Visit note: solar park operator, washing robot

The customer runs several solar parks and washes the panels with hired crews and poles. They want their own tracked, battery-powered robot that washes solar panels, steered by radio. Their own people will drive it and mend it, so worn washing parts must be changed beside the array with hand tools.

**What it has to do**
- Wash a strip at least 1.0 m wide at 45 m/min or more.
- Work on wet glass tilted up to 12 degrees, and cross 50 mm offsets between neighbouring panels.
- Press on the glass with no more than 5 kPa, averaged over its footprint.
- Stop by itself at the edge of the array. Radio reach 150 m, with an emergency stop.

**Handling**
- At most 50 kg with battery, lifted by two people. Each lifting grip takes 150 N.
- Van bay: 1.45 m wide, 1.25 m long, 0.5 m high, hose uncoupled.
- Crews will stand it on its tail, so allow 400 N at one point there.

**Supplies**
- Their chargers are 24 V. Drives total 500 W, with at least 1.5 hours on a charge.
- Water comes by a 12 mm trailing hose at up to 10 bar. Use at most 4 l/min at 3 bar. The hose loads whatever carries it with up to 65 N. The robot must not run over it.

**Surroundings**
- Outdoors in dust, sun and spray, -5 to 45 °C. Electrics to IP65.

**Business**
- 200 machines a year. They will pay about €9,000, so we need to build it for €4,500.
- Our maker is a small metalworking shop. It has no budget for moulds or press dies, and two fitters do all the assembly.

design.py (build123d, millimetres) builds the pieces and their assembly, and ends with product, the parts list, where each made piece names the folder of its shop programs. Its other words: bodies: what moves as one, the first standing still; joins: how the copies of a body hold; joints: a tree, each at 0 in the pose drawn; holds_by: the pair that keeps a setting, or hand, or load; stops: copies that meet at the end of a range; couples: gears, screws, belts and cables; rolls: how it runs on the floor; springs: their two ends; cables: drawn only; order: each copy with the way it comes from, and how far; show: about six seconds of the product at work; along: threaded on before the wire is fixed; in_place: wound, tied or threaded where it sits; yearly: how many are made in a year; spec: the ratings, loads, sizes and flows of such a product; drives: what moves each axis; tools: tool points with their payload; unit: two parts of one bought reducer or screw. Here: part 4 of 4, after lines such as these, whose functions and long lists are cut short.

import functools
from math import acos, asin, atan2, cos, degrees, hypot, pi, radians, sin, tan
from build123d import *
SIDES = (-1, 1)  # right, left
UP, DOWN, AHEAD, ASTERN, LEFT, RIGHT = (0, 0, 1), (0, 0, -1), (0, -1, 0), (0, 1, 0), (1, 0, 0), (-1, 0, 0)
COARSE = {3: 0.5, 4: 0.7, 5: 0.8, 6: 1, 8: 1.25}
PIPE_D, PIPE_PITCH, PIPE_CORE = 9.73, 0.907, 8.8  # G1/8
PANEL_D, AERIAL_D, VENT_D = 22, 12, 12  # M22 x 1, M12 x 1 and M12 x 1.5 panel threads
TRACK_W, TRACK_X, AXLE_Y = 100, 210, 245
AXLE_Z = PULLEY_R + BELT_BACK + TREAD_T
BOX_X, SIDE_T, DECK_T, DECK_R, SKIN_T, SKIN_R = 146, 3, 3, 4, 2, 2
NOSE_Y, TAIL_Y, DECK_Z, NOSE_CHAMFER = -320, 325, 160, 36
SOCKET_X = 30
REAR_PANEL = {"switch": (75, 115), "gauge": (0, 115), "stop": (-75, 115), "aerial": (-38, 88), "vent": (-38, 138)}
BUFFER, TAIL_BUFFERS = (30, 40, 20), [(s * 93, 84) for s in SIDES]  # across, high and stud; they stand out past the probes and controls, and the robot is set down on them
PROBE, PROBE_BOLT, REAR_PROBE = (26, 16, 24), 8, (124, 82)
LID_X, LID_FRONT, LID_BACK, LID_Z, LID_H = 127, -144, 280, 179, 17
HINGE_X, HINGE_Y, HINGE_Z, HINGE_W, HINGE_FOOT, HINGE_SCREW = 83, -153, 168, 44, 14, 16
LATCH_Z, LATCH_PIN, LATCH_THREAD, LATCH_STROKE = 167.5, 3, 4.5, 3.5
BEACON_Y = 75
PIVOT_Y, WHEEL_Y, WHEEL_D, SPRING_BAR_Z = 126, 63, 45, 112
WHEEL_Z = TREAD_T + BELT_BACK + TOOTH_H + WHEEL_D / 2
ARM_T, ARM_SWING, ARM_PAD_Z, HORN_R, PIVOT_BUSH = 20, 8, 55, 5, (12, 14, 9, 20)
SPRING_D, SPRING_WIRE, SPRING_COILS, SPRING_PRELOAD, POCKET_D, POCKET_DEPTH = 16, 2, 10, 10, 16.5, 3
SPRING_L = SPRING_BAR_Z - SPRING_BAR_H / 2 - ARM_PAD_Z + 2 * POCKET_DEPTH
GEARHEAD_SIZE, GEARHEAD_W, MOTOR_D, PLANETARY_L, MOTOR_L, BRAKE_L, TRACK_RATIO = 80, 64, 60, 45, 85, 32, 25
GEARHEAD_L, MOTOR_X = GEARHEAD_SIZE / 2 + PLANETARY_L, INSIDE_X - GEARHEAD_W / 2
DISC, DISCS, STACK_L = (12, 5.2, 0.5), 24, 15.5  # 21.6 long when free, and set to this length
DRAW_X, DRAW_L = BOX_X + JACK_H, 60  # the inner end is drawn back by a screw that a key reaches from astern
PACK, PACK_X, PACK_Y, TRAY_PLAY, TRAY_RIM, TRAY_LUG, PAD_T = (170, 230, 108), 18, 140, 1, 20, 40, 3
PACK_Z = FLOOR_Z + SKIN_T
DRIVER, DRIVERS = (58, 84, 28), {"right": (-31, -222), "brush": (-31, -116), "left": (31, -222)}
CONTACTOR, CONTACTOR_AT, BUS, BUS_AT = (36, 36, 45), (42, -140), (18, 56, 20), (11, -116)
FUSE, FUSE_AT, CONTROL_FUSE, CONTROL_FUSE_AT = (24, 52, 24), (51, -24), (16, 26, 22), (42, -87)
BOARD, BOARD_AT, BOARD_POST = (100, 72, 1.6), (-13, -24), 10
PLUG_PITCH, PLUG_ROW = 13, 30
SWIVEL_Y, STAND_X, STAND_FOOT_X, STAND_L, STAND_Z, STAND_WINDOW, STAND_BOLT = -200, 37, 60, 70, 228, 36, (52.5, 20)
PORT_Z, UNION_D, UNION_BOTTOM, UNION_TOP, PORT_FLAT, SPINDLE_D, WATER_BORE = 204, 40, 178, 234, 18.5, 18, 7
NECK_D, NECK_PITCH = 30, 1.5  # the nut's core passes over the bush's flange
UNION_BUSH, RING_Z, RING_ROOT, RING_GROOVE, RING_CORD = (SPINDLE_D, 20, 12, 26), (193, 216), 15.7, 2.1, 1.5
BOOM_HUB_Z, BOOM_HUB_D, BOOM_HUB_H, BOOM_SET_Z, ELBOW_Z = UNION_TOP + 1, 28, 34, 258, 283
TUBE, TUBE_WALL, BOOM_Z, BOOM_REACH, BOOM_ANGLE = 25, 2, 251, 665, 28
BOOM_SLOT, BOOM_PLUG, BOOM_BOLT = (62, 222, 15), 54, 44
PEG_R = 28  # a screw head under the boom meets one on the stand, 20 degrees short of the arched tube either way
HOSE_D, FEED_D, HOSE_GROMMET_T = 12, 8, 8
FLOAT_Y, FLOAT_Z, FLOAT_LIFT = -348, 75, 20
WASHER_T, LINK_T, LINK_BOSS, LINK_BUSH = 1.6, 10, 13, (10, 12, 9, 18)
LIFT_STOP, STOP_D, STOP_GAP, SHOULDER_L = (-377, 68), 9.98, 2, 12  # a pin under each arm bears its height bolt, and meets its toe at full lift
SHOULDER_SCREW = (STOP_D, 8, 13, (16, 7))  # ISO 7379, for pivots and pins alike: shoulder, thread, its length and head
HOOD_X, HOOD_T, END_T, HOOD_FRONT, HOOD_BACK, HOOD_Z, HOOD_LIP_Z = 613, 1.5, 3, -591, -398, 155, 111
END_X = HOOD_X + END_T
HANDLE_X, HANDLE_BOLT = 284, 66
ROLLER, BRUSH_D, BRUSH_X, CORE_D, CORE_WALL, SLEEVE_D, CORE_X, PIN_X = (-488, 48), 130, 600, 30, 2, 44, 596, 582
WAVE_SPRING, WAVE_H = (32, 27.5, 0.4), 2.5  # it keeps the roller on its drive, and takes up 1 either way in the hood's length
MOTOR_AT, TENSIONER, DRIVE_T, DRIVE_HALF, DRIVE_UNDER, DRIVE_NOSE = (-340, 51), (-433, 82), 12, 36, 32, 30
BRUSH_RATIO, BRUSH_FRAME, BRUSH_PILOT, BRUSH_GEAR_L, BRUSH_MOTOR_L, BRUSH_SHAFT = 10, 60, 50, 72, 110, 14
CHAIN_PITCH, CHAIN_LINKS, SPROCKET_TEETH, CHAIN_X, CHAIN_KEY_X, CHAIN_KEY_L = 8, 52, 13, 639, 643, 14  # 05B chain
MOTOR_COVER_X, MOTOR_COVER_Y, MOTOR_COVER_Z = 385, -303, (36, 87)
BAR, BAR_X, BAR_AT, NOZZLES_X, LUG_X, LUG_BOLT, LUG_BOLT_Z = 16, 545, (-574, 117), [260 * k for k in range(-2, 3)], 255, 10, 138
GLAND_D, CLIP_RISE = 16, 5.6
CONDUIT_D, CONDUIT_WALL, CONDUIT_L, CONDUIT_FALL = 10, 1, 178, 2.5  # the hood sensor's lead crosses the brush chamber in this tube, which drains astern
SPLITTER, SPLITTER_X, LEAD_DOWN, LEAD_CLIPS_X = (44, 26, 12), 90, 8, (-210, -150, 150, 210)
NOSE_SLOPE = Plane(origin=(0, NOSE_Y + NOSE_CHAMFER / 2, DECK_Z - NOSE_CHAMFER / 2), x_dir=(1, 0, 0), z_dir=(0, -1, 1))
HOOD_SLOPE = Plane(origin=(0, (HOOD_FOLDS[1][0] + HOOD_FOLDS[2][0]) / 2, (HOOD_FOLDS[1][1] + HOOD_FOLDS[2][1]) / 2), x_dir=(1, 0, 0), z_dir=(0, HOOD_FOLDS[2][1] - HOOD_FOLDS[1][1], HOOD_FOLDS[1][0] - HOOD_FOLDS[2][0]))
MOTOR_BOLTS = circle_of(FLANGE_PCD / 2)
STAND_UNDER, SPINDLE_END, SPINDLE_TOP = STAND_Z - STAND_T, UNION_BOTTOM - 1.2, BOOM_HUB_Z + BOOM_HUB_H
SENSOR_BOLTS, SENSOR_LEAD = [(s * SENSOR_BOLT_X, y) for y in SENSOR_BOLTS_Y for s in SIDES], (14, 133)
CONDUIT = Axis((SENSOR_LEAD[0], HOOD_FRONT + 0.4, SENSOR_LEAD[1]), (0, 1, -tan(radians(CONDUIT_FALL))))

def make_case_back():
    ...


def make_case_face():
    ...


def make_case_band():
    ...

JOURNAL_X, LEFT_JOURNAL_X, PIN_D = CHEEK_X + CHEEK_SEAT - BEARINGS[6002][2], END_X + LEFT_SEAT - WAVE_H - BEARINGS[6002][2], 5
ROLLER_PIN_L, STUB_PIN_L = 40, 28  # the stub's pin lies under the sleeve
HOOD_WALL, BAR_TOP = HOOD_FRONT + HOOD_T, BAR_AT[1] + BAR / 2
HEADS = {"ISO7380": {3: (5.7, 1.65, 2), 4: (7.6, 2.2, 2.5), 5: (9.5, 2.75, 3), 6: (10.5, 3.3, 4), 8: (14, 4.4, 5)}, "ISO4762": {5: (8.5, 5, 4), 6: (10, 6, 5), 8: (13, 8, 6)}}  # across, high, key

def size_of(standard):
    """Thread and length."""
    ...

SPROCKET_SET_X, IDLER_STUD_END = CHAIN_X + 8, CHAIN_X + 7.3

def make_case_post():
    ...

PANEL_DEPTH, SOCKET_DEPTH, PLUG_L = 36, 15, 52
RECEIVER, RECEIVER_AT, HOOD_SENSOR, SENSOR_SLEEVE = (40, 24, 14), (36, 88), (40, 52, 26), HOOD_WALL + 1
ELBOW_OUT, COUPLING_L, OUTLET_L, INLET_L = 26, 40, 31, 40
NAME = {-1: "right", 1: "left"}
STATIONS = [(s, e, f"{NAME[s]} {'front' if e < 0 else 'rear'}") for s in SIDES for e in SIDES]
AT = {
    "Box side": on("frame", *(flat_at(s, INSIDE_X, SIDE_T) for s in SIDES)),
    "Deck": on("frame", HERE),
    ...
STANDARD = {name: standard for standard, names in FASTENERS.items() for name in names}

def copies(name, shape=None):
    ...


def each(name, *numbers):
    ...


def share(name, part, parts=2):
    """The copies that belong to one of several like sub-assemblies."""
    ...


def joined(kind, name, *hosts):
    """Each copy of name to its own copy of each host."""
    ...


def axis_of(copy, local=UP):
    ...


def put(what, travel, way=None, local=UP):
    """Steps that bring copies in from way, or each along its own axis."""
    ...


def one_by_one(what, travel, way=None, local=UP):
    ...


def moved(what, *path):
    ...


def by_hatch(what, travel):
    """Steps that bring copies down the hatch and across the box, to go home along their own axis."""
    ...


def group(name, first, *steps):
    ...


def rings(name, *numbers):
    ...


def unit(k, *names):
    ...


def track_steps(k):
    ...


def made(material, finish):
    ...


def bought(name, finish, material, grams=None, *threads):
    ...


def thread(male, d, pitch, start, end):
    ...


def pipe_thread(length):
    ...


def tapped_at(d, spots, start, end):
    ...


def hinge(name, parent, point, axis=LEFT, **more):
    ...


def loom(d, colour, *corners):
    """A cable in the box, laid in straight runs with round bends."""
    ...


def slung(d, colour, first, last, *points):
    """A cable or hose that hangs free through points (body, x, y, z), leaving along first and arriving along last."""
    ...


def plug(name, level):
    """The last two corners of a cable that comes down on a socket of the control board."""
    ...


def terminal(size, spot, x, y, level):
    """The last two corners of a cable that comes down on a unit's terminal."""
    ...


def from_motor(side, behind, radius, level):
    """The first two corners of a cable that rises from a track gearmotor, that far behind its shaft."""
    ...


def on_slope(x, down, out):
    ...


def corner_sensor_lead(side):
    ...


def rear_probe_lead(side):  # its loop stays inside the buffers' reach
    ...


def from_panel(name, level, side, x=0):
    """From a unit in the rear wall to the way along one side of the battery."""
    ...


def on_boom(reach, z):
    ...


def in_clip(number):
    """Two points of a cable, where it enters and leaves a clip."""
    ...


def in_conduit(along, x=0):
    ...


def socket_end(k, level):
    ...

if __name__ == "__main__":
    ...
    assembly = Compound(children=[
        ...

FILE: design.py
        *copies("Case back", make_case_back()),  # Case back
        *copies("Case post", make_case_post()),  # Case post
        *copies("Case band", make_case_band()),  # Case band
        *copies("Case face", make_case_face()),  # Case face
        *copies("Case screw"),  # Case screw
    ])

BLACK, SHEET, BAR_STOCK, STAINLESS = "black paint", "aluminium 5052-H32", "aluminium 6061-T6", "stainless steel 303"
MADE = {
    **dict.fromkeys(("Box side", "Deck", "Belly", "Hatch rim", "Battery tray", "Swivel stand", "Right bracket", "Left bracket", "Hood", "End plate", "Motor cover", "Sensor bracket", "Case back", "Case band", "Case face"), made(SHEET, BLACK)),
    **dict.fromkeys(("Battery bar", "Electronics plate", "Spray lug"), made(SHEET, "aluminium")),
    **dict.fromkeys(("Track plate", "Bearing housing", "Pulley hub", "Bearing holder", "Idler sleeve", "Axle guide", "Jack block", "Union body", "Boom hub", "Head arm",
                     "Right cheek", "Left cheek", "Drive plate", "Roller tube", "Roller hub", "Idle stub", "Idler hub", "Hub spacer"), made(BAR_STOCK, "aluminium")),
    **dict.fromkeys(("Wheel axle", "Drive shaft", "Idler axle", "Swivel spindle", "Drive stub"), made(STAINLESS, "stainless steel")),
    **dict.fromkeys(("Road wheel", "Drive pulley", "Idler"), made("acetal (POM)", "#f2efe4 plastic")),
    **dict.fromkeys(("Boom", "Spray bar", "Clamp strip"), made("aluminium 6063-T6", "aluminium")),
    **dict.fromkeys(("Lid gasket", "Battery pad"), made("foam", "black foam")),
    "Splash lip": made("rubber EPDM", "black rubber"),
    **dict.fromkeys(("Spacer", "Arm pivot", "Pivot sleeve", "Spring bar", "Swing arm"), made(BAR_STOCK, "black anodised aluminium")),
    **dict.fromkeys(("Head beam", "Conduit"), made("aluminium 6063-T6", BLACK)),
    "Lid": made(SHEET, "#f7b500 paint"),
    "Skirt": made("PP", "black plastic") | {"flexible": True},
    "Arm spring": made("stainless steel 304", "stainless steel"),
    "Control board": made("FR4", "green"),
    "Latch keeper": made(SHEET, BLACK),
    "Hose grommet": made("rubber EPDM", "black rubber"),
}
TRACK_DRIVE = "brushless right-angle gearbox motor 24 V 150 W 3000 rpm 25:1, planetary and bevel stages, hollow shaft 15, Hall sensors, spring-applied brake"
BRUSH_GEARMOTOR = "brushless planetary gearbox motor 24 V 200 W 3000 rpm 10:1, Hall sensors, IP65"
TRACK_BELT, LID_HINGE, LID_LATCH = "toothed belt T10 x 1430 x 100, PU with aramid cords, notched guide rib 20 x 7 and rubber tread", "torque hinge 44 mm, 1 N m, zinc, black", "index plunger M5, 3 mm pin with a round nose, pull ring, with its spring"
CHAIN_IDLER, HEAD_PLUG, SENSOR_PLUG = "idler sprocket 05B 13 teeth with sealed bearing on a hollow stud", "circular plug IP67, 3 poles 20 A and 5 poles 2 A, one key, M20 coupling", "circular plug IP67, 5 poles 5 A, two keys, M20 coupling"
SOCKET_THREADS = thread(True, PANEL_D, 1, 0, -SOCKET_DEPTH), thread(True, 20, 1, 15, 3)
YELLOW, PANEL_NUT = "#f7cf00 plastic", bought("lock nut M22x1", "nickel", "brass", None, thread(False, PANEL_D, 1, 0, 4))
PANEL_THREAD = thread(True, PANEL_D, 1, 0, -12)
BOUGHT = {
    **{name: {"bought": standard, "finish": "stainless steel", "material": "stainless steel 304"} for name, standard in STANDARD.items()},
    **{name: bought(STANDARD[name], "stainless steel", "stainless steel 304", None, thread(True, d, COARSE[d], 0, -length)) for name, standard in STANDARD.items() if "patch" in standard for d, length in [size_of(standard)]},
    **{name: {"bought": STANDARD[name], "finish": "blackened steel", "material": "stainless steel 304"} for name in ("Hinge base screw", "Skirt screw", "Stay screw", "Boom stop")},
    **{f"{name} bearing {ring}": {"bought": f"BEARING {number}-2RS" + (" C3" if name == "Idler" else ""), "finish": "stainless steel", "material": "stainless steel 420"} for name, number in (("Wheel", 6000), ("Drive", 6003), ("Idler", 6003), ("Outboard", 6001), ("Roller", 6002)) for ring in ("outer", "inner")},
    "Track gearhead": bought(TRACK_DRIVE, "aluminium", "aluminium", 950, *tapped_at(5, MOTOR_BOLTS, 0, -15)),
    "Track gearhead output": bought(TRACK_DRIVE, "steel", "steel", 250),
    "Track motor": bought(TRACK_DRIVE, BLACK, "aluminium", 700),
    "Track rotor": bought(TRACK_DRIVE, "steel", "steel", 280),
    "Track brake": bought(TRACK_DRIVE, "zinc steel", "steel", 260),
    "Brush gearhead": bought(BRUSH_GEARMOTOR, "aluminium", "aluminium", 650, *tapped_at(5, MOTOR_BOLTS, 0, -12)),
    "Brush gearhead output": bought(BRUSH_GEARMOTOR, "steel", "steel", 180),
    "Brush motor": bought(BRUSH_GEARMOTOR, BLACK, "aluminium", 850),
    "Brush rotor": bought(BRUSH_GEARMOTOR, "steel", "steel", 350),
    "Track belt": bought(TRACK_BELT, "#f2efe4 plastic", "TPU", 710),
    "Track tread": bought(TRACK_BELT, "black rubber", "rubber NR", 660),
    "Bristle sleeve": bought("tufted roller brush sleeve 130 x 1200, bore 30, nylon bristles in a PP core", "black plastic", "PP", 1100),
    "Chain": bought(f"roller chain 05B-1, {CHAIN_LINKS} links with a connecting link, nickel-plated", "nickel", "steel", 80),
    "Sprocket": bought("sprocket 05B 13 teeth, bore 14 with keyway", "stainless steel", "stainless steel 304", None, thread(False, 4, COARSE[4], (0, 12, SPROCKET_SET_X), (0, 7, SPROCKET_SET_X))),
    "Idler sprocket": bought(CHAIN_IDLER, "stainless steel", "stainless steel 304"),
    "Idler stud": bought(CHAIN_IDLER, "stainless steel", "stainless steel 304"),
    **dict.fromkeys(("Gearhead key", "Hub key"), bought("parallel key DIN 6885 A 5x5x20", "stainless steel", "stainless steel 304")),
    "Sprocket key": bought("parallel key DIN 6885 A 5x5x14", "stainless steel", "stainless steel 304"),
    "Pulley sleeve": bought("round spacer 10 x 5.3 x 12", "aluminium", BAR_STOCK),
    **{name: bought(f"spring pin ISO 8752 {PIN_D}x{length}", "stainless steel", "stainless spring steel 301") for name, length in (("Roller pin", ROLLER_PIN_L), ("Stub pin", STUB_PIN_L))},
    "Wave spring": bought("wave spring washer {}x{}x{}, free height 4.5, 40 N at 2.5, clings in its bore".format(*WAVE_SPRING), "stainless steel", "stainless spring steel 301") | {"flexible": True},
    **dict.fromkeys(("Draw spring", "Jack spring"), bought("stack of {} disc springs {}x{}x{} in series, free length 21.6, 290 N at {}".format(DISCS, *DISC, STACK_L), "stainless steel", "stainless spring steel 301", 9)),
    "Shaft seal": bought("lip seal 20x35x7", "black rubber", "rubber NBR"),
    "Swivel O-ring": {"bought": "ORING 15.5x1.5", "finish": "black rubber", "material": "rubber EPDM"},
    **{name: bought("flanged polymer plain bearing {}x{}x{}".format(*size), "dark grey plastic", "acetal (POM)") for name, size in (("Arm bush", PIVOT_BUSH), ("Union bush", UNION_BUSH), ("Head bush", LINK_BUSH))},
    **dict.fromkeys(("Shoulder screw", "Lift stop"), bought("shoulder screw ISO 7379 10x12 M8 with locking patch", "stainless steel", "stainless steel 304", None, thread(True, 8, COARSE[8], -SHOULDER_L, -SHOULDER_L - SHOULDER_SCREW[2]))),
    "Thumb screw": bought("knurled thumb screw DIN 464 M5x10", "stainless steel", "stainless steel 304", None, thread(True, 5, COARSE[5], 0, -10)),
    "Draw screw": bought(f"fully threaded socket head cap screw M5x{DRAW_L} with locking patch", "stainless steel", "stainless steel 304", None, thread(True, 5, COARSE[5], 0, -DRAW_L)),
    "Case post": bought("tapped weld stud ISO 13918 IT M5x35", "aluminium", "aluminium 5052-H32", None, thread(False, 5, COARSE[5], 0, 15)),
    "Handle": bought("bridge handle 132 mm with M6 inserts", YELLOW, "PA6-GF30", 60, *tapped_at(6, [(e * HANDLE_BOLT, 0) for e in SIDES], 0, 15)),
    "Hinge base": bought(LID_HINGE, BLACK, "zinc"),
    "Hinge leaf": bought(LID_HINGE, BLACK, "zinc", None, *(thread(False, 4, COARSE[4], (e * HINGE_SCREW, LID_FRONT - HINGE_Y, 0), (e * HINGE_SCREW, -1, 0)) for e in SIDES)),
    "Latch body": bought(LID_LATCH, "stainless steel", "stainless steel 304", None, thread(True, 5, COARSE[5], 0, -LATCH_THREAD)),
    "Latch pin": bought(LID_LATCH, "blackened steel", "stainless steel 304"),
    "Battery": bought("lithium pack 24 V 58 Ah, 7S20P 18650, with protection board, thermistor, keyed plug and carrying strap", "blue plastic", "ABS V0", 7300),
    "Motor driver": bought("brushless motor driver 24 V 15 A with current limit", "dark grey paint", "aluminium", 150),
    "Contactor": bought("contactor 24 V coil 50 A", "black plastic", "PBT-GF30 V0", 110),
    "Fuse holder": bought("fuse holder with MIDI fuse 40 A", "black plastic", "PBT-GF30 V0", 45),
    "Control fuse": bought("fuse holder with blade fuse 3 A", "black plastic", "PBT-GF30 V0", 15),
    "Terminal block": bought("two-pole distribution block 60 A with three 20 A blade fuses", "orange plastic", "PBT-GF30 V0", 50),
    "Radio receiver": bought("radio receiver 2.4 GHz 5 V, serial output, 200 m", "black plastic", "ABS", 15),
    "Aerial": bought("stub aerial 2.4 GHz, M12 panel mount", "black plastic", "ASA", 20, thread(True, AERIAL_D, 1, 0, -10)),
    "Aerial nut": bought("lock nut M12x1", "nickel", "brass", None, thread(False, AERIAL_D, 1, 0, 3)),
    "Main switch": bought("battery main switch 24 V 50 A IP66", "red plastic", "PA6-GF30 V0", 70, PANEL_THREAD),
    "Charge gauge": bought("battery charge gauge 24 V IP65", "black plastic", "PC", 20, PANEL_THREAD),
    "Stop button": bought("emergency stop button 24 V 5 A IP65, latching, opens", "red plastic", "PC", 40, PANEL_THREAD),
    "Beacon": bought("LED alarm beacon with buzzer 24 V 2 W IP65", "white plastic", "PC", 40, PANEL_THREAD),
    **dict.fromkeys(("Panel nut", "Socket nut", "Beacon nut"), PANEL_NUT),
    "Union nut": bought("lock nut M30x1.5", "nickel", "brass", None, thread(False, NECK_D, NECK_PITCH, 0, UNION_TOP - STAND_Z)),
    "Breather vent": bought("membrane vent M12x1.5 IP67 with sealing ring", "black plastic", "PA6", None, thread(True, VENT_D, 1.5, 0, -10)),
    "Tail gland": bought("cable gland M12x1.5 IP68 for 3 mm cable, with sealing ring", "black plastic", "PA6", None, thread(True, VENT_D, 1.5, 0, -8)),
    "Tail nut": bought("lock nut M12x1.5", "black plastic", "PA6", None, thread(False, VENT_D, 1.5, 0, 3)),
    "Tail buffer": bought("rubber buffer 30 x 40 with a stud M8x20", "black rubber", "rubber EPDM", 50, thread(True, 8, COARSE[8], 0, -BUFFER[2])),
    "Edge probe": bought("ultrasonic edge sensor 24 V 0.5 W IP67, 20 to 150 mm, NPN, box form", "black plastic", "PBT-GF30", 15, *tapped_at(3, [(e * PROBE_BOLT, 0) for e in SIDES], 0, 8)),
    "Sensor splitter": bought("three-way sensor splitter 24 V 2 A IP67, self-adhesive", "black plastic", "TPU", 15),
    "Hood sensor": bought("ultrasonic edge sensor 24 V 0.5 W IP67, 60 to 300 mm, NPN, box form with a barrel", "black plastic", "ASA", 60, *tapped_at(3, SENSOR_BOLTS, HOOD_Z - SKIN_T, HOOD_Z - SKIN_T - 8)),
    "Front socket": bought("circular panel socket IP67, 3 poles 20 A and 5 poles 2 A, one key, M20 coupling", "black plastic", "PBT-GF30 V0", 20, *SOCKET_THREADS),
    "Sensor socket": bought("circular panel socket IP67, 5 poles 5 A, two keys, M20 coupling", "black plastic", "PBT-GF30 V0", 20, *SOCKET_THREADS),
    **{name: bought(plug_name, YELLOW, "PBT-GF30 V0", 22, thread(False, 20, 1, 3, 15.5)) for name, plug_name in (("Plug shell", HEAD_PLUG), ("Sensor plug shell", SENSOR_PLUG))},
    **{name: bought(plug_name, "black plastic", "PA6", 6) for name, plug_name in (("Plug gland", HEAD_PLUG), ("Sensor plug gland", SENSOR_PLUG))},
    "Dust cap": bought("dust cap on a tether for the panel socket", "#f7cf00 rubber", "silicone"),
    "Cable gland": bought("cable gland M16x1.5 for 7 mm cable", "black plastic", "PA6", None, thread(True, GLAND_D, 1.5, 0, -8)),
    "Gland nut": bought("lock nut M16x1.5", "black plastic", "PA6", None, thread(False, GLAND_D, 1.5, 0, 3)),
    "Cable clip": bought("self-adhesive cable clip for cables to 7 mm", "black plastic", "PA6"),
    "Grommet": bought("slit rubber grommet for an 8 mm bore and 5 mm cable", "black rubber", "rubber EPDM"),
    "Hose elbow": bought("elbow G1/8 male to female", "brass", "brass CW617N", None, pipe_thread(7), thread(False, PIPE_D, PIPE_PITCH, (ELBOW_OUT, 0, ELBOW_Z - SPINDLE_TOP), (ELBOW_OUT - 8, 0, ELBOW_Z - SPINDLE_TOP))),
    "Hose coupling": bought("quick hose coupling G1/8 with hose tail", "chrome", "brass CW617N", None, pipe_thread(7)),
    "Outlet fitting": bought("push-in fitting G1/8 for 8 mm tube", "brass", "brass CW617N", None, pipe_thread(7)),
    "Inlet fitting": bought("long push-in fitting G1/8 for 8 mm tube", "nickel", "brass CW617N", None, pipe_thread(5)),
    "Nozzle": bought("flat fan nozzle G1/8, 120 degrees, 0.6 l/min at 3 bar", "stainless steel", "stainless steel 304", None, pipe_thread(5)),
    "Bar plug": bought("hexagon plug G1/8 with seal", "stainless steel", "stainless steel 304", None, pipe_thread(7)),
}
BODIES = {"frame": []}
for piece, places in AT.items():
    for copy, (owner, _) in zip(each(piece), places):
        BODIES.setdefault(owner, []).append(copy)

STAND_BACK = (HINGE_Y - SWIVEL_Y - STAND_L / 2, STAND_Z - HINGE_Z)
LID_OPEN = round(degrees(atan2(*STAND_BACK) + acos((LID_Z - HINGE_Z) / hypot(*STAND_BACK))), 1)  # the lid leans on the swivel stand
BOOM_RANGE = [round(e * (180 - 2 * degrees(asin(HEADS["ISO4762"][6][0] / 2 / PEG_R))) - BOOM_ANGLE, 1) for e in SIDES]
PACK_PLUG, SOCKET_LEVEL = (PACK_Y - PACK[1] / 2 - 8, PACK_Z + PACK[2] - 18), socket_end(0, -SOCKET_DEPTH - 11)[2]
PLUG_WAY, SLOPE_WAY = tuple(NOSE_SLOPE.z_dir), HOOD_SLOPE.z_dir

product = {
    "name": "Tracked solar panel washing robot",
    "yearly": 200,
    "pieces": {name: {"folder": name.lower().replace(" ", "_"), **entry} for name, entry in MADE.items()} | BOUGHT,
    "bodies": BODIES,
    "joins": [
        # TIG welds, tight all round the box and stitched along the hood; the chain cover's posts are stud-welded
        *joined("weld", "Box side", "Deck", "Belly"), *joined("weld", "Deck", "Belly"), *joined("weld", "Battery tray", "Belly"), *joined("weld", "Hatch rim", "Deck"), *joined("weld", "Latch keeper", "Deck"),
        *joined("weld", "End plate", "Hood", "Head beam"), *joined("weld", "Head beam", "Hood"), *joined("weld", "Motor cover", "Hood"), *joined("weld", "Conduit", "Hood"), *joined("weld", "Case band", "Case face"), *joined("weld", "Case post", "Case face"), *joined("weld", "Spray lug", "Spray bar"),
        *(join for name, host in (
            ("Deck nut", "Deck"), ("Nose nut", "Deck"), ("Plate stud", "Belly"), ("Side stud", "Box side"), ("Guide stud", "Box side"), ("Jack block stud", "Track plate"),
            ("Tray nut", "Battery tray"), ("Unit nut", "Electronics plate"), ("Board standoff", "Electronics plate"), ("Latch nut", "Lid"),
            ("Lug nut", "Spray lug"), ("Hood nut", "Hood"), ("Skirt nut", "End plate"), ("Stay nut", "Sensor bracket"), ("Arm bush", "Swing arm"), ("Union bush", "Union body"), ("Head bush", "Head arm"), ("Shaft seal", "Bearing housing"),
            ("Wheel bearing outer", "Swing arm"), ("Wheel bearing inner", "Wheel axle"), ("Drive bearing outer", "Bearing housing"), ("Drive bearing inner", "Drive shaft"), ("Outboard bearing outer", "Bearing holder"),
            ("Outboard bearing inner", "Drive shaft"), ("Idler bearing outer", "Idler hub"), ("Roller pin", "Roller tube"), ("Stub pin", "Roller tube")) for join in joined("press", name, host)),
        *([copy, host, "press"] for name, hosts in (("Roller bearing outer", ["Right cheek-1"] * 2), ("Roller bearing inner", ["Drive stub-1"] * 2 + ["Idle stub-1"]), ("Left cheek nut", ["End plate-2"] * 2)) for copy, host in zip(each(name), hosts)),
        *joined("glue", "Roller hub", "Roller tube"), *joined("glue", "Idle stub", "Roller tube"), *joined("glue", "Sensor splitter", "Hood"),
        *joined("glue", "Lid gasket", "Lid"), *joined("glue", "Battery pad", "Battery bar"), *joined("glue", "Radio receiver", "Deck"), *joined("press", "Grommet", "Conduit"),
        *joined("glue", "Hose grommet", "Boom"), *([copy, host, "glue"] for copy, host in zip(each("Cable clip"), ["Lid-1"] + ["Hood-1"] * 5)),
    ],

    "joints": [
        *(hinge(f"{NAME[s]} {name}", "frame", (s * x, y, AXLE_Z), axis) for s in SIDES for name, x, y, axis in (("drive", TRACK_X, -AXLE_Y, LEFT), ("rotor", MOTOR_X, GEARHEAD_L - AXLE_Y, ASTERN), ("idler", TRACK_X, AXLE_Y, LEFT))),
        *(hinge(f"{station} arm", "frame", (s * TRACK_X, e * PIVOT_Y, AXLE_Z), (-e, 0, 0), range=[0, ARM_SWING]) for s, e, station in STATIONS),  # at 0 the springs still press the arms on their stops
        *(hinge(f"{station} wheels", f"{station} arm", (s * TRACK_X, e * WHEEL_Y, WHEEL_Z)) for s, e, station in STATIONS),
        hinge("head", "frame", (0, FLOAT_Y, FLOAT_Z), RIGHT, range=[0, FLOAT_LIFT], holds_by="load"),  # it rests on its height bolts, and a rise under the roller lifts it; its drive clears frames and clamps to 18 high
        hinge("brush drive", "head", (-END_X, *MOTOR_AT), RIGHT),
        hinge("brush rotor", "head", (BRUSH_GEAR_L - END_X, *MOTOR_AT), RIGHT),
        hinge("roller", "head", (0, *ROLLER), RIGHT),
        hinge("chain idler", "head", (-CHAIN_X, *TENSIONER), RIGHT),
        hinge("boom", "frame", (0, SWIVEL_Y, UNION_TOP), UP, range=BOOM_RANGE, holds_by="load"),  # it follows the trailing hose
        hinge("lid", "frame", (0, HINGE_Y, HINGE_Z), range=[0, LID_OPEN], after={"latch": LATCH_STROKE, "boom": 90}, holds_by=["Hinge base-1", "Hinge leaf-1"]),
        {"name": "latch", "type": "slide", "on": "lid", "moves": "latch", "at": [0, LID_BACK, LATCH_Z], "axis": list(ASTERN), "range": [0, LATCH_STROKE], "holds_by": ["Latch body-1", "Latch pin-1"]},
    ],
    "stops": [
        *({"joint": f"{station} arm", "at": angle, "between": [f"Swing arm-{k + 1}", f"Spacer-{5 * (k // 2) + 2 * (k % 2) + upper + 1}"]} for k, (_, _, station) in enumerate(STATIONS) for upper, angle in enumerate((0, ARM_SWING))),
        {"joint": "head", "at": 0, "between": ["Height bolt-1", "Lift stop-1"]},
        {"joint": "head", "at": FLOAT_LIFT, "between": ["Head arm-1", "Lift stop-1"]},
        {"joint": "lid", "at": LID_OPEN, "between": ["Lid-1", "Swivel stand-1"]},
        *({"joint": "boom", "at": end, "between": ["Boom peg-1", "Boom stop-1"]} for end in BOOM_RANGE),
    ],
    "couples": [
        *({"follows": f"{NAME[s]} rotor", "drive": f"{NAME[s]} drive", "ratio": TRACK_RATIO, "between": unit(k, "Track rotor", "Track gearhead output"), "unit": True} for k, s in enumerate(SIDES, 1)),
        *({"follows": f"{NAME[s]} idler", "drive": f"{NAME[s]} drive", "between": unit(k, "Idler", "Drive pulley"), "belt": f"Track belt-{k}"} for k, s in enumerate(SIDES, 1)),
        # The road wheels roll on the belt's lower run and are not wrapped by it
        *({"follows": f"{station} wheels", "drive": f"{NAME[s]} drive", "between": [f"Road wheel-{2 * k + 1}", f"Drive pulley-{k // 2 + 1}"], "belt": f"Track belt-{k // 2 + 1}"} for k, (s, _, station) in enumerate(STATIONS)),
        {"follows": "brush rotor", "drive": "brush drive", "ratio": BRUSH_RATIO, "between": ["Brush rotor-1", "Brush gearhead output-1"], "unit": True},
        {"follows": "roller", "drive": "brush drive", "between": ["Sprocket-2", "Sprocket-1"], "belt": "Chain-1"},
        {"follows": "chain idler", "drive": "brush drive", "between": ["Idler sprocket-1", "Sprocket-1"], "belt": "Chain-1"},
    ],
    # 150 W at 3000 rpm is 0.48 N m, through 25:1 at 80%; 200 W is 0.64 N m, through 10:1 at 92%; the peaks are what the drivers' 15 A give
    "drives": [
        *({"joint": f"{NAME[s]} drive", "by": unit(k, "Track motor", "Track rotor"), "rated": 9.5, "peak": 18, "speed": 720, "brake": True} for k, s in enumerate(SIDES, 1)),
        {"joint": "brush drive", "by": ["Brush motor-1", "Brush rotor-1"], "rated": 5.8, "peak": 8.5, "speed": 1800, "brake": False},
    ],
    "tools": [{"on": "Bristle sleeve-1", "at": [0, ROLLER[0], 0], "payload_kg": 0}],  # it carries nothing but its head and the drag of the hose
    "rolls": {"along": list(AHEAD), "wheels": [[f"{NAME[s]} drive", f"Drive pulley-{k}"] for k, s in enumerate(SIDES, 1)]},  # it runs on the treads round these pulleys
    "springs": [{"copy": f"Arm spring-{k}", "from": [f"{station} arm", [s * TRACK_X, e * WHEEL_Y, ARM_PAD_Z - POCKET_DEPTH]], "to": ["frame", [s * TRACK_X, e * WHEEL_Y, ARM_PAD_Z - POCKET_DEPTH + SPRING_L]]} for k, (s, e, station) in enumerate(STATIONS, 1)],
    # Rails:
    #   24 V (29.4 V full), 26 A at the motors' ratings and 45 A at the drivers' limits: pack, 40 A fuse, main switch, contactor and distribution block on 4 mm2;
    #     from there a 20 A fuse and 1.5 mm2 to each of the three drivers.
    #   24 V, 2 A: from ahead of the contactor on 4 mm2 to a 3 A fuse, and from there to the control board, for sensors, gauge and beacon.
    #   24 V, 1 A through the stop button: the contactor's coil and both brakes, each switched by its own output of the board, which holds it on half voltage once it has pulled in.
    #     The button cuts all three drives and lets the brakes close.
    #   5 V, 0.3 A from the board's converter: controller and receiver.
    # Each motor's phases and Hall sensors share one cable to its driver (the brush motor's by the right front plug); each driver has a signal lead from the board.
    # The board's sockets are named on it, and differ in series or in pin count, so that no plug fits one of another kind.
    # The three hood sensors (by the splitter and the left front plug) and the two rear probes each have an input of the board, behind a diode.
    "cables": [
        loom(4.5, "red", (PACK_X + 12, *PACK_PLUG), (PACK_X + 12, -5, PACK_PLUG[1]), *terminal(FUSE, FUSE_AT, 0, -16, PACK_PLUG[1])),
        loom(4.5, "black", (PACK_X - 12, *PACK_PLUG), (PACK_X - 12, -60, PACK_PLUG[1]), *terminal(BUS, BUS_AT, 0, 16, PACK_PLUG[1])),
        loom(4.5, "red", *terminal(FUSE, FUSE_AT, 0, 16, 100)[::-1], (124, FUSE_AT[1] + 16, 100), *from_panel("switch", 100, 1, 5)[2::-1]),
        loom(4.5, "red", *terminal(CONTACTOR, CONTACTOR_AT, 10, 10, 142)[::-1], (124, CONTACTOR_AT[1] + 40, 142), *from_panel("switch", 142, 1, -5)[2::-1]),
        loom(4.5, "red", *terminal(CONTACTOR, CONTACTOR_AT, 10, -10, 112)[::-1], *terminal(BUS, BUS_AT, 0, -7, 112)),
        loom(4.5, "red", *terminal(CONTACTOR, CONTACTOR_AT, 2, 10, 102)[::-1], *terminal(CONTROL_FUSE, CONTROL_FUSE_AT, 0, -8, 102)),
        loom(3, "red", *terminal(CONTROL_FUSE, CONTROL_FUSE_AT, 0, 8, 84)[::-1], *plug("supply", 84)),
        loom(3, "black", *terminal(BUS, BUS_AT, 0, 23, 74)[::-1], (BUS_AT[0] + 2, -40, 74), *plug("supply", 74)),
        loom(3, "grey", *terminal(CONTACTOR, CONTACTOR_AT, -10, -13, 120)[::-1], *plug("coil", 120)),
        *(loom(6, "black", *terminal(BUS, BUS_AT, 0, y, level)[::-1], *terminal(DRIVER, DRIVERS[name], x, 33, level)) for name, y, x, level in (("left", -23, -14, 90), ("right", -15, 14, 104), ("brush", 7, -21, 96))),
        *(loom(7, "black", *from_motor(s, GEARHEAD_L + 15, MOTOR_D / 2, 138), *terminal(DRIVER, DRIVERS[NAME[s]], s * 14, -33, 138)) for s in SIDES),
        *(loom(3, "grey", *from_motor(s, GEARHEAD_L + MOTOR_L + 16, MOTOR_D / 2 - 1, 133), *plug(f"{NAME[s]} brake", 133)) for s in SIDES),
        *(loom(3, "grey", *terminal(DRIVER, DRIVERS[name], x, 33, 78)[::-1], *plug(f"{name} driver", 78)) for name, x in (("right", -9), ("brush", 11))),
        loom(3, "grey", *terminal(DRIVER, DRIVERS["left"], 19, 33, 92)[::-1], (68, -160, 92), (68, -70, 92), *plug("left driver", 92)),
        loom(7, "black", socket_end(0, -SOCKET_DEPTH), socket_end(0, -SOCKET_DEPTH - 11), (-SOCKET_X, -222, SOCKET_LEVEL), *terminal(DRIVER, DRIVERS["brush"], 8, -33, SOCKET_LEVEL)),
        loom(4, "grey", socket_end(1, -SOCKET_DEPTH), socket_end(1, -SOCKET_DEPTH - 11), (SOCKET_X, -240, SOCKET_LEVEL), (-6, -170, SOCKET_LEVEL), *plug("head sensors", SOCKET_LEVEL)),
        *(rear_probe_lead(s) for s in SIDES),
        loom(3, "grey", *from_panel("stop", 122, -1), *plug("stop", 122)),
        loom(3, "grey", *from_panel("gauge", 104, -1), *plug("gauge", 104)),
        loom(4, "grey", (RECEIVER_AT[0], TAIL_Y - DECK_T - RECEIVER[2], RECEIVER_AT[1]), (RECEIVER_AT[0], 268, RECEIVER_AT[1]), (-124, 268, 92), (-124, BOARD_AT[1] + PLUG_ROW, 92), *plug("receiver", 92)),
        loom(3, "black", (REAR_PANEL["aerial"][0], TAIL_Y - 10, RECEIVER_AT[1]), (REAR_PANEL["aerial"][0], 290, RECEIVER_AT[1]), (RECEIVER_AT[0] - 14, 290, RECEIVER_AT[1]), (RECEIVER_AT[0] - 14, TAIL_Y - DECK_T - RECEIVER[2], RECEIVER_AT[1])),
        slung(3, "grey rubber", DOWN, DOWN, ("lid", 0, BEACON_Y, LID_Z - 12), ("lid", 0, BEACON_Y - 14, 153), ("lid", 0, 20, 157), ("lid", 0, -65, 170), *in_clip(1),
              ("frame", -18, -118, 161), ("frame", -60, -112, 153), ("frame", -88, -80, 147), ("frame", -80, -38, 134), ("frame", -35, -22, 112), ("frame", *plug("beacon", 85)[0]), ("frame", *plug("beacon", 85)[1])),
        slung(7, "black rubber", PLUG_WAY, RIGHT, ("frame", *socket_end(0, PLUG_L)), ("frame", -8, -360, 197), ("frame", 45, -362, 190), ("frame", 85, -350, 142), ("frame", 55, -356, 88), ("head", -20, -386, 70), ("head", -110, HOOD_BACK + CLIP_RISE, 69),
              *in_clip(2), ("head", -270, -372, 64), ("head", 35 - MOTOR_COVER_X, *MOTOR_AT), ("head", -MOTOR_COVER_X - 15, *MOTOR_AT), ("head", BRUSH_GEAR_L + BRUSH_MOTOR_L - END_X, *MOTOR_AT)),
        slung(5, "black rubber", PLUG_WAY, tuple(-SLOPE_WAY), ("frame", *socket_end(1, PLUG_L)), ("frame", 48, -354, 194), ("frame", 88, -356, 186), ("frame", 104, -370, 158), on_slope(SPLITTER_X + 12, 0, 28), on_slope(SPLITTER_X + 12, 0, SPLITTER[2])),
        slung(5, "black rubber", tuple(SLOPE_WAY), tuple(-CONDUIT.direction), on_slope(SPLITTER_X - 14, 0, SPLITTER[2]), on_slope(SPLITTER_X - 24, 3, SPLITTER[2] + 18), ("head", SENSOR_LEAD[0] + 22, -384, 128),
              *(in_conduit(along) for along in (CONDUIT_L + 6, CONDUIT_L, CONDUIT_L - 20, 30, SENSOR_SLEEVE - CONDUIT.position.Y))),
        *(corner_sensor_lead(s) for s in SIDES),
        # Water: the trailing hose through the boom, and the arched tube to the spray bar
        slung(HOSE_D, "#d9cfc4 rubber", tuple(Vector(*on_boom(1, 0)[1:]) - Vector(*on_boom(0, 0)[1:])), (-1, 0, -0.1), on_boom(ELBOW_OUT + COUPLING_L, ELBOW_Z), on_boom(112, ELBOW_Z - 2), on_boom(168, BOOM_Z + 13), on_boom(BOOM_SLOT[1] - 4, BOOM_Z), on_boom(BOOM_SLOT[1] + 14, BOOM_Z), on_boom(300, BOOM_Z),
              on_boom(BOOM_REACH - 30, BOOM_Z), on_boom(BOOM_REACH + 10, BOOM_Z), ("boom", -385, 440, 248), ("boom", -570, 462, 240)),
        slung(FEED_D, "black rubber", AHEAD, DOWN, ("frame", 0, SWIVEL_Y - PORT_FLAT - OUTLET_L, PORT_Z), ("frame", 0, -290, 212), ("frame", 0, -338, 240), ("frame", 0, -418, 305), ("head", 0, -522, 358), ("head", 0, -590, 338), ("head", 0, -613, 282),
              ("head", 0, -593, 216), ("head", 0, BAR_AT[0], BAR_TOP + INLET_L)),
    ],
    "order": [
        # the welded box
        *group("deck", each("Deck"), put("Deck nut", 10), put("Nose nut", 10), put("Hatch rim", 20, UP), put("Latch keeper", 20, UP)),
        *group("tray", each("Battery tray"), put("Tray nut", 10)),
        *(step for k, s in enumerate(SIDES) for step in group(f"{NAME[s]} side", share("Box side", k), put(share("Side stud", k) + share("Guide stud", k), 25, (-s, 0, 0)))),
        {"put": each("Belly")}, *put("Plate stud", 15, DOWN), *put(["@tray"], 20, UP), *put(["@deck"], 150, UP), *(step for s in SIDES for step in put([f"@{NAME[s]} side"], 20, (s, 0, 0))),
        # what is screwed onto its studs from outside, with thread locker
        *put("Spacer", 20), *put("Arm pivot", 20), *put("Axle guide", 20), *put("Guide nut", 10), *put("Spring bar", 20, local=LEFT), *put("Spring bar nut", 10),
        # what goes through its walls, each with its sealing ring; every screw into the box takes thread sealant
        *put("Dust cap", 30, PLUG_WAY), *put("Front socket", 25), *put("Sensor socket", 25), *by_hatch("Socket nut", 18),
        *put("Tail buffer", 25), *by_hatch("Buffer nut", 25), *put("Edge probe", 10), *by_hatch("Probe screw", 15),
        *by_hatch("Radio receiver", 10), *put("Breather vent", 15), *put("Tail gland", 15), *by_hatch("Tail nut", 15),
        *put("Main switch", 45), *put("Charge gauge", 45), *put("Stop button", 45), *put("Aerial", 20), *by_hatch("Panel nut", 40), *by_hatch("Aerial nut", 15),
        # gearmotors and track units; housings and gearheads are bolted metal to metal with flange sealant, and the walls take the gearmotors' heat
        *track_steps(0), *track_steps(1),
        # electronics and battery
        *group("electronics", each("Electronics plate"), put("Unit nut", 10, DOWN), put("Board standoff", 15, DOWN),
               *(put(name, 20) for name in ("Motor driver", "Contactor", "Fuse holder", "Control fuse", "Terminal block", "Unit screw", "Control board", "Board screw"))),
        *moved(["@electronics"], (0, 0, 22), (0, 152, 0), (0, 0, 130)), *put("Plate nut", 15), *put("Battery", 150),
        *group("battery bar", each("Battery bar"), put("Battery pad", 10, DOWN)), *moved(["@battery bar"], (-8, 0, 0), (0, 0, 40)), *put("Thumb screw", 30),
        # lid
        *group("lid", each("Lid"), put("Latch nut", 10), put("Beacon", 20), put("Beacon nut", 20), *(put(unit(k, "Hinge base", "Hinge leaf"), 20, AHEAD) for k in (1, 2)), put("Hinge leaf screw", 20), put("Lid gasket", 25, DOWN), put(each("Cable clip", 1), 15)),
        *put(["@lid"], 40, UP), *put("Hinge base screw", 20), *put(unit(1, "Latch body", "Latch pin"), 25),
        # swivel and boom; the pipe threads take sealant, and the stop screws thread locker
        *group("spindle", each("Swivel spindle"), put(each("Swivel O-ring", 1), 30, DOWN), put(each("Swivel O-ring", 2), 70, UP)),
        *group("union", each("Union body"), put("Union bush", 15), put(["@spindle"], 70, UP), put("Spindle washer", 10), put("Spindle screw", 20), put("Outlet fitting", 15)),
        *group("swivel", each("Swivel stand"), put(["@union"], 120, DOWN), put("Union nut", 50),
               put(each("Boom stop washer", 1), 10), put("Boom stop", 20), moved("Boom stop nut", (0, 0, -6.8), (0, -30, 0))), *put(["@swivel"], 30, UP), *put("Stand screw", 20),
        *group("boom tube", each("Boom"), put(each("Hose grommet", 1), BOOM_REACH - BOOM_SLOT[1]), put(each("Hose grommet", 2), 20)),
        *group("boom", each("Boom hub"), put(["@boom tube"], 50, axis_of("Boom-1", LEFT)), put("Boom screw", 20), put(each("Boom stop washer", 2), 10), put("Boom peg", 25)),
        *put(["@boom"], 50, UP), *put("Boom set screw", 15), *put("Hose elbow", 15), *put("Hose coupling", 15),
        # head
        *group("spray bar", each("Spray bar"), put("Spray lug", 20, UP), put("Lug nut", 10), put("Bar plug", 15), put("Nozzle", 15)),
        *(step for k in (1, 2, 3) for step in group(f"sensor bracket {k}", each("Sensor bracket", k), put(share("Stay nut", k - 1, 3), 8))),
        *group("right cheek", each("Right cheek"), put(rings("Roller", 1), 20, LEFT), put("Drive stub", 70, LEFT), put(rings("Roller", 2), 40, RIGHT)),
        *group("left cheek", each("Left cheek"), put("Wave spring", 15)),
        *group("roller", each("Roller tube"), put("Roller hub", 45), put("Idle stub", 45), put("Stub pin", 35), put(rings("Roller", 3), 15), put("Bristle sleeve", 1220), put("Roller pin", 100)),
        *group("brush drive", each("Drive plate"), put("Idler stud nut", 10), put(unit(1, "Brush gearhead", "Brush gearhead output", "Brush motor", "Brush rotor"), 50, LEFT), put("Brush motor screw", 25)),
        *group("chain case", each("Case face"), put("Case post", 20, LEFT), put("Case band", 50, LEFT)),
        *(step for k in (1, 2) for step in group(f"arm {k}", each("Head arm", k), put(each("Head bush", k), 15), put(each("Height bolt", k), 25), put(each("Height nut", k), 10))),
        *group("head", each("Hood"), put("Hood nut", 10), put("Conduit", CONDUIT_L), moved("Head beam", (0, -30, 0), (0, 0, -70)), put(each("End plate", 1), 20, RIGHT), put(each("End plate", 2), 20, LEFT), put("Motor cover", 20, ASTERN), put("Skirt nut", 10), put("Left cheek nut", 10),
               put("Grommet", 15), put("Sensor splitter", 15), put(each("Cable clip")[1:], 15), put("Cable gland", 15), put("Gland nut", 12),
               put("Handle", 20), put("Handle screw", 45), put(["@arm 1"], 20, ASTERN), put(["@arm 2"], 20, ASTERN), put("Head arm screw", 40),
               moved("Splash lip", (0, 20, 0), (0, 0, -70)), moved("Clamp strip", (0, 20, 0), (0, 0, -70)), put("Lip screw", 15), moved(["@spray bar"], (0, 20, 0), (0, 0, -100)), put("Lug screw", 15), put("Inlet fitting", 45),
               *(put([f"@sensor bracket {k}"], 20, AHEAD) for k in (1, 2, 3)), put("Sensor bracket screw", 15), put("Hood sensor", 40, AHEAD), put("Sensor screw", 15),
               moved(["@right cheek"], (45, 0, 0), (0, 0, -150)), put("Cheek screw", 20), put(["@brush drive"], 200, RIGHT),
               put("Case back", 40, RIGHT), put("Drive plate screw", 35), one_by_one("Sprocket key", 6), put("Sprocket", 30), one_by_one("Sprocket set screw", 8),
               put(unit(1, "Idler stud", "Idler sprocket"), 30), put("Idler stud screw", 40), [{"put": each("Chain"), "in_place": "wound"}],  # laid on open and closed with its link
               put(["@chain case"], 50, RIGHT), put("Case screw", 35),
               moved(["@roller"], (12, 0, 0), (0, 0, -150)), put(["@left cheek"], 20, LEFT), put("Left cheek screw", 25),  # two screws free the roller for a change
               put("Skirt", 100, AHEAD), put("Skirt screw", 15), put("Stay screw", 15)),
        *put("Right bracket", 20, AHEAD), *put("Left bracket", 20, AHEAD), *put("Bracket screw", 20),
        *put(["@head"], 100, AHEAD), *put("Shoulder washer", 40, UP), *put("Shoulder screw", 30), *put("Shoulder nut", 20), *put("Lift stop washer", 40, DOWN), *put("Lift stop", 30), *put("Lift stop nut", 15),
        *put(unit(1, "Plug shell", "Plug gland"), 20), *put(unit(1, "Sensor plug shell", "Sensor plug gland"), 20),
    ],
    "show": [
        {"move": {"roll": 300, "brush drive": 1080, "boom": -20}, "seconds": 2, "steady": True},
        {"move": {"head": 15}, "seconds": 0.8},
        {"move": {"roll": 0, "boom": 40}, "seconds": 1.5},
        {"move": {"head": 0}, "seconds": 0.7},
        {"move": {"roll": 300, "brush drive": 2160, "boom": 0}, "seconds": 2, "steady": True},
    ],
    "spec": {
        "grams": 41000, "volts": 24, "watts": 500, "ip": 65,  # IP65 is the box and each electric unit; the head and the tracks are open
        "flows": [
            {"of": "water", "bar": 10, "in": list(on_boom(ELBOW_OUT + COUPLING_L - 2, ELBOW_Z)[1:]), "out": [0, SWIVEL_Y - PORT_FLAT - OUTLET_L + 2, PORT_Z], "bore": 2},
            *({"of": "water", "bar": 10, "in": [0, BAR_AT[0], BAR_TOP + INLET_L - 2], "out": [x, BAR_AT[0], BAR_TOP - BAR - 13], "bore": 1.2} for x in NOZZLES_X),
        ],
        "loads": [{"on": "Handle-1", "newtons": 150, "way": list(UP)}, {"on": "Tail buffer-1", "newtons": 400, "way": list(AHEAD)}, {"on": "Boom-1", "newtons": 65, "way": list(DOWN), "at": list(on_boom(BOOM_REACH, BOOM_Z)[1:])}],
    },
}
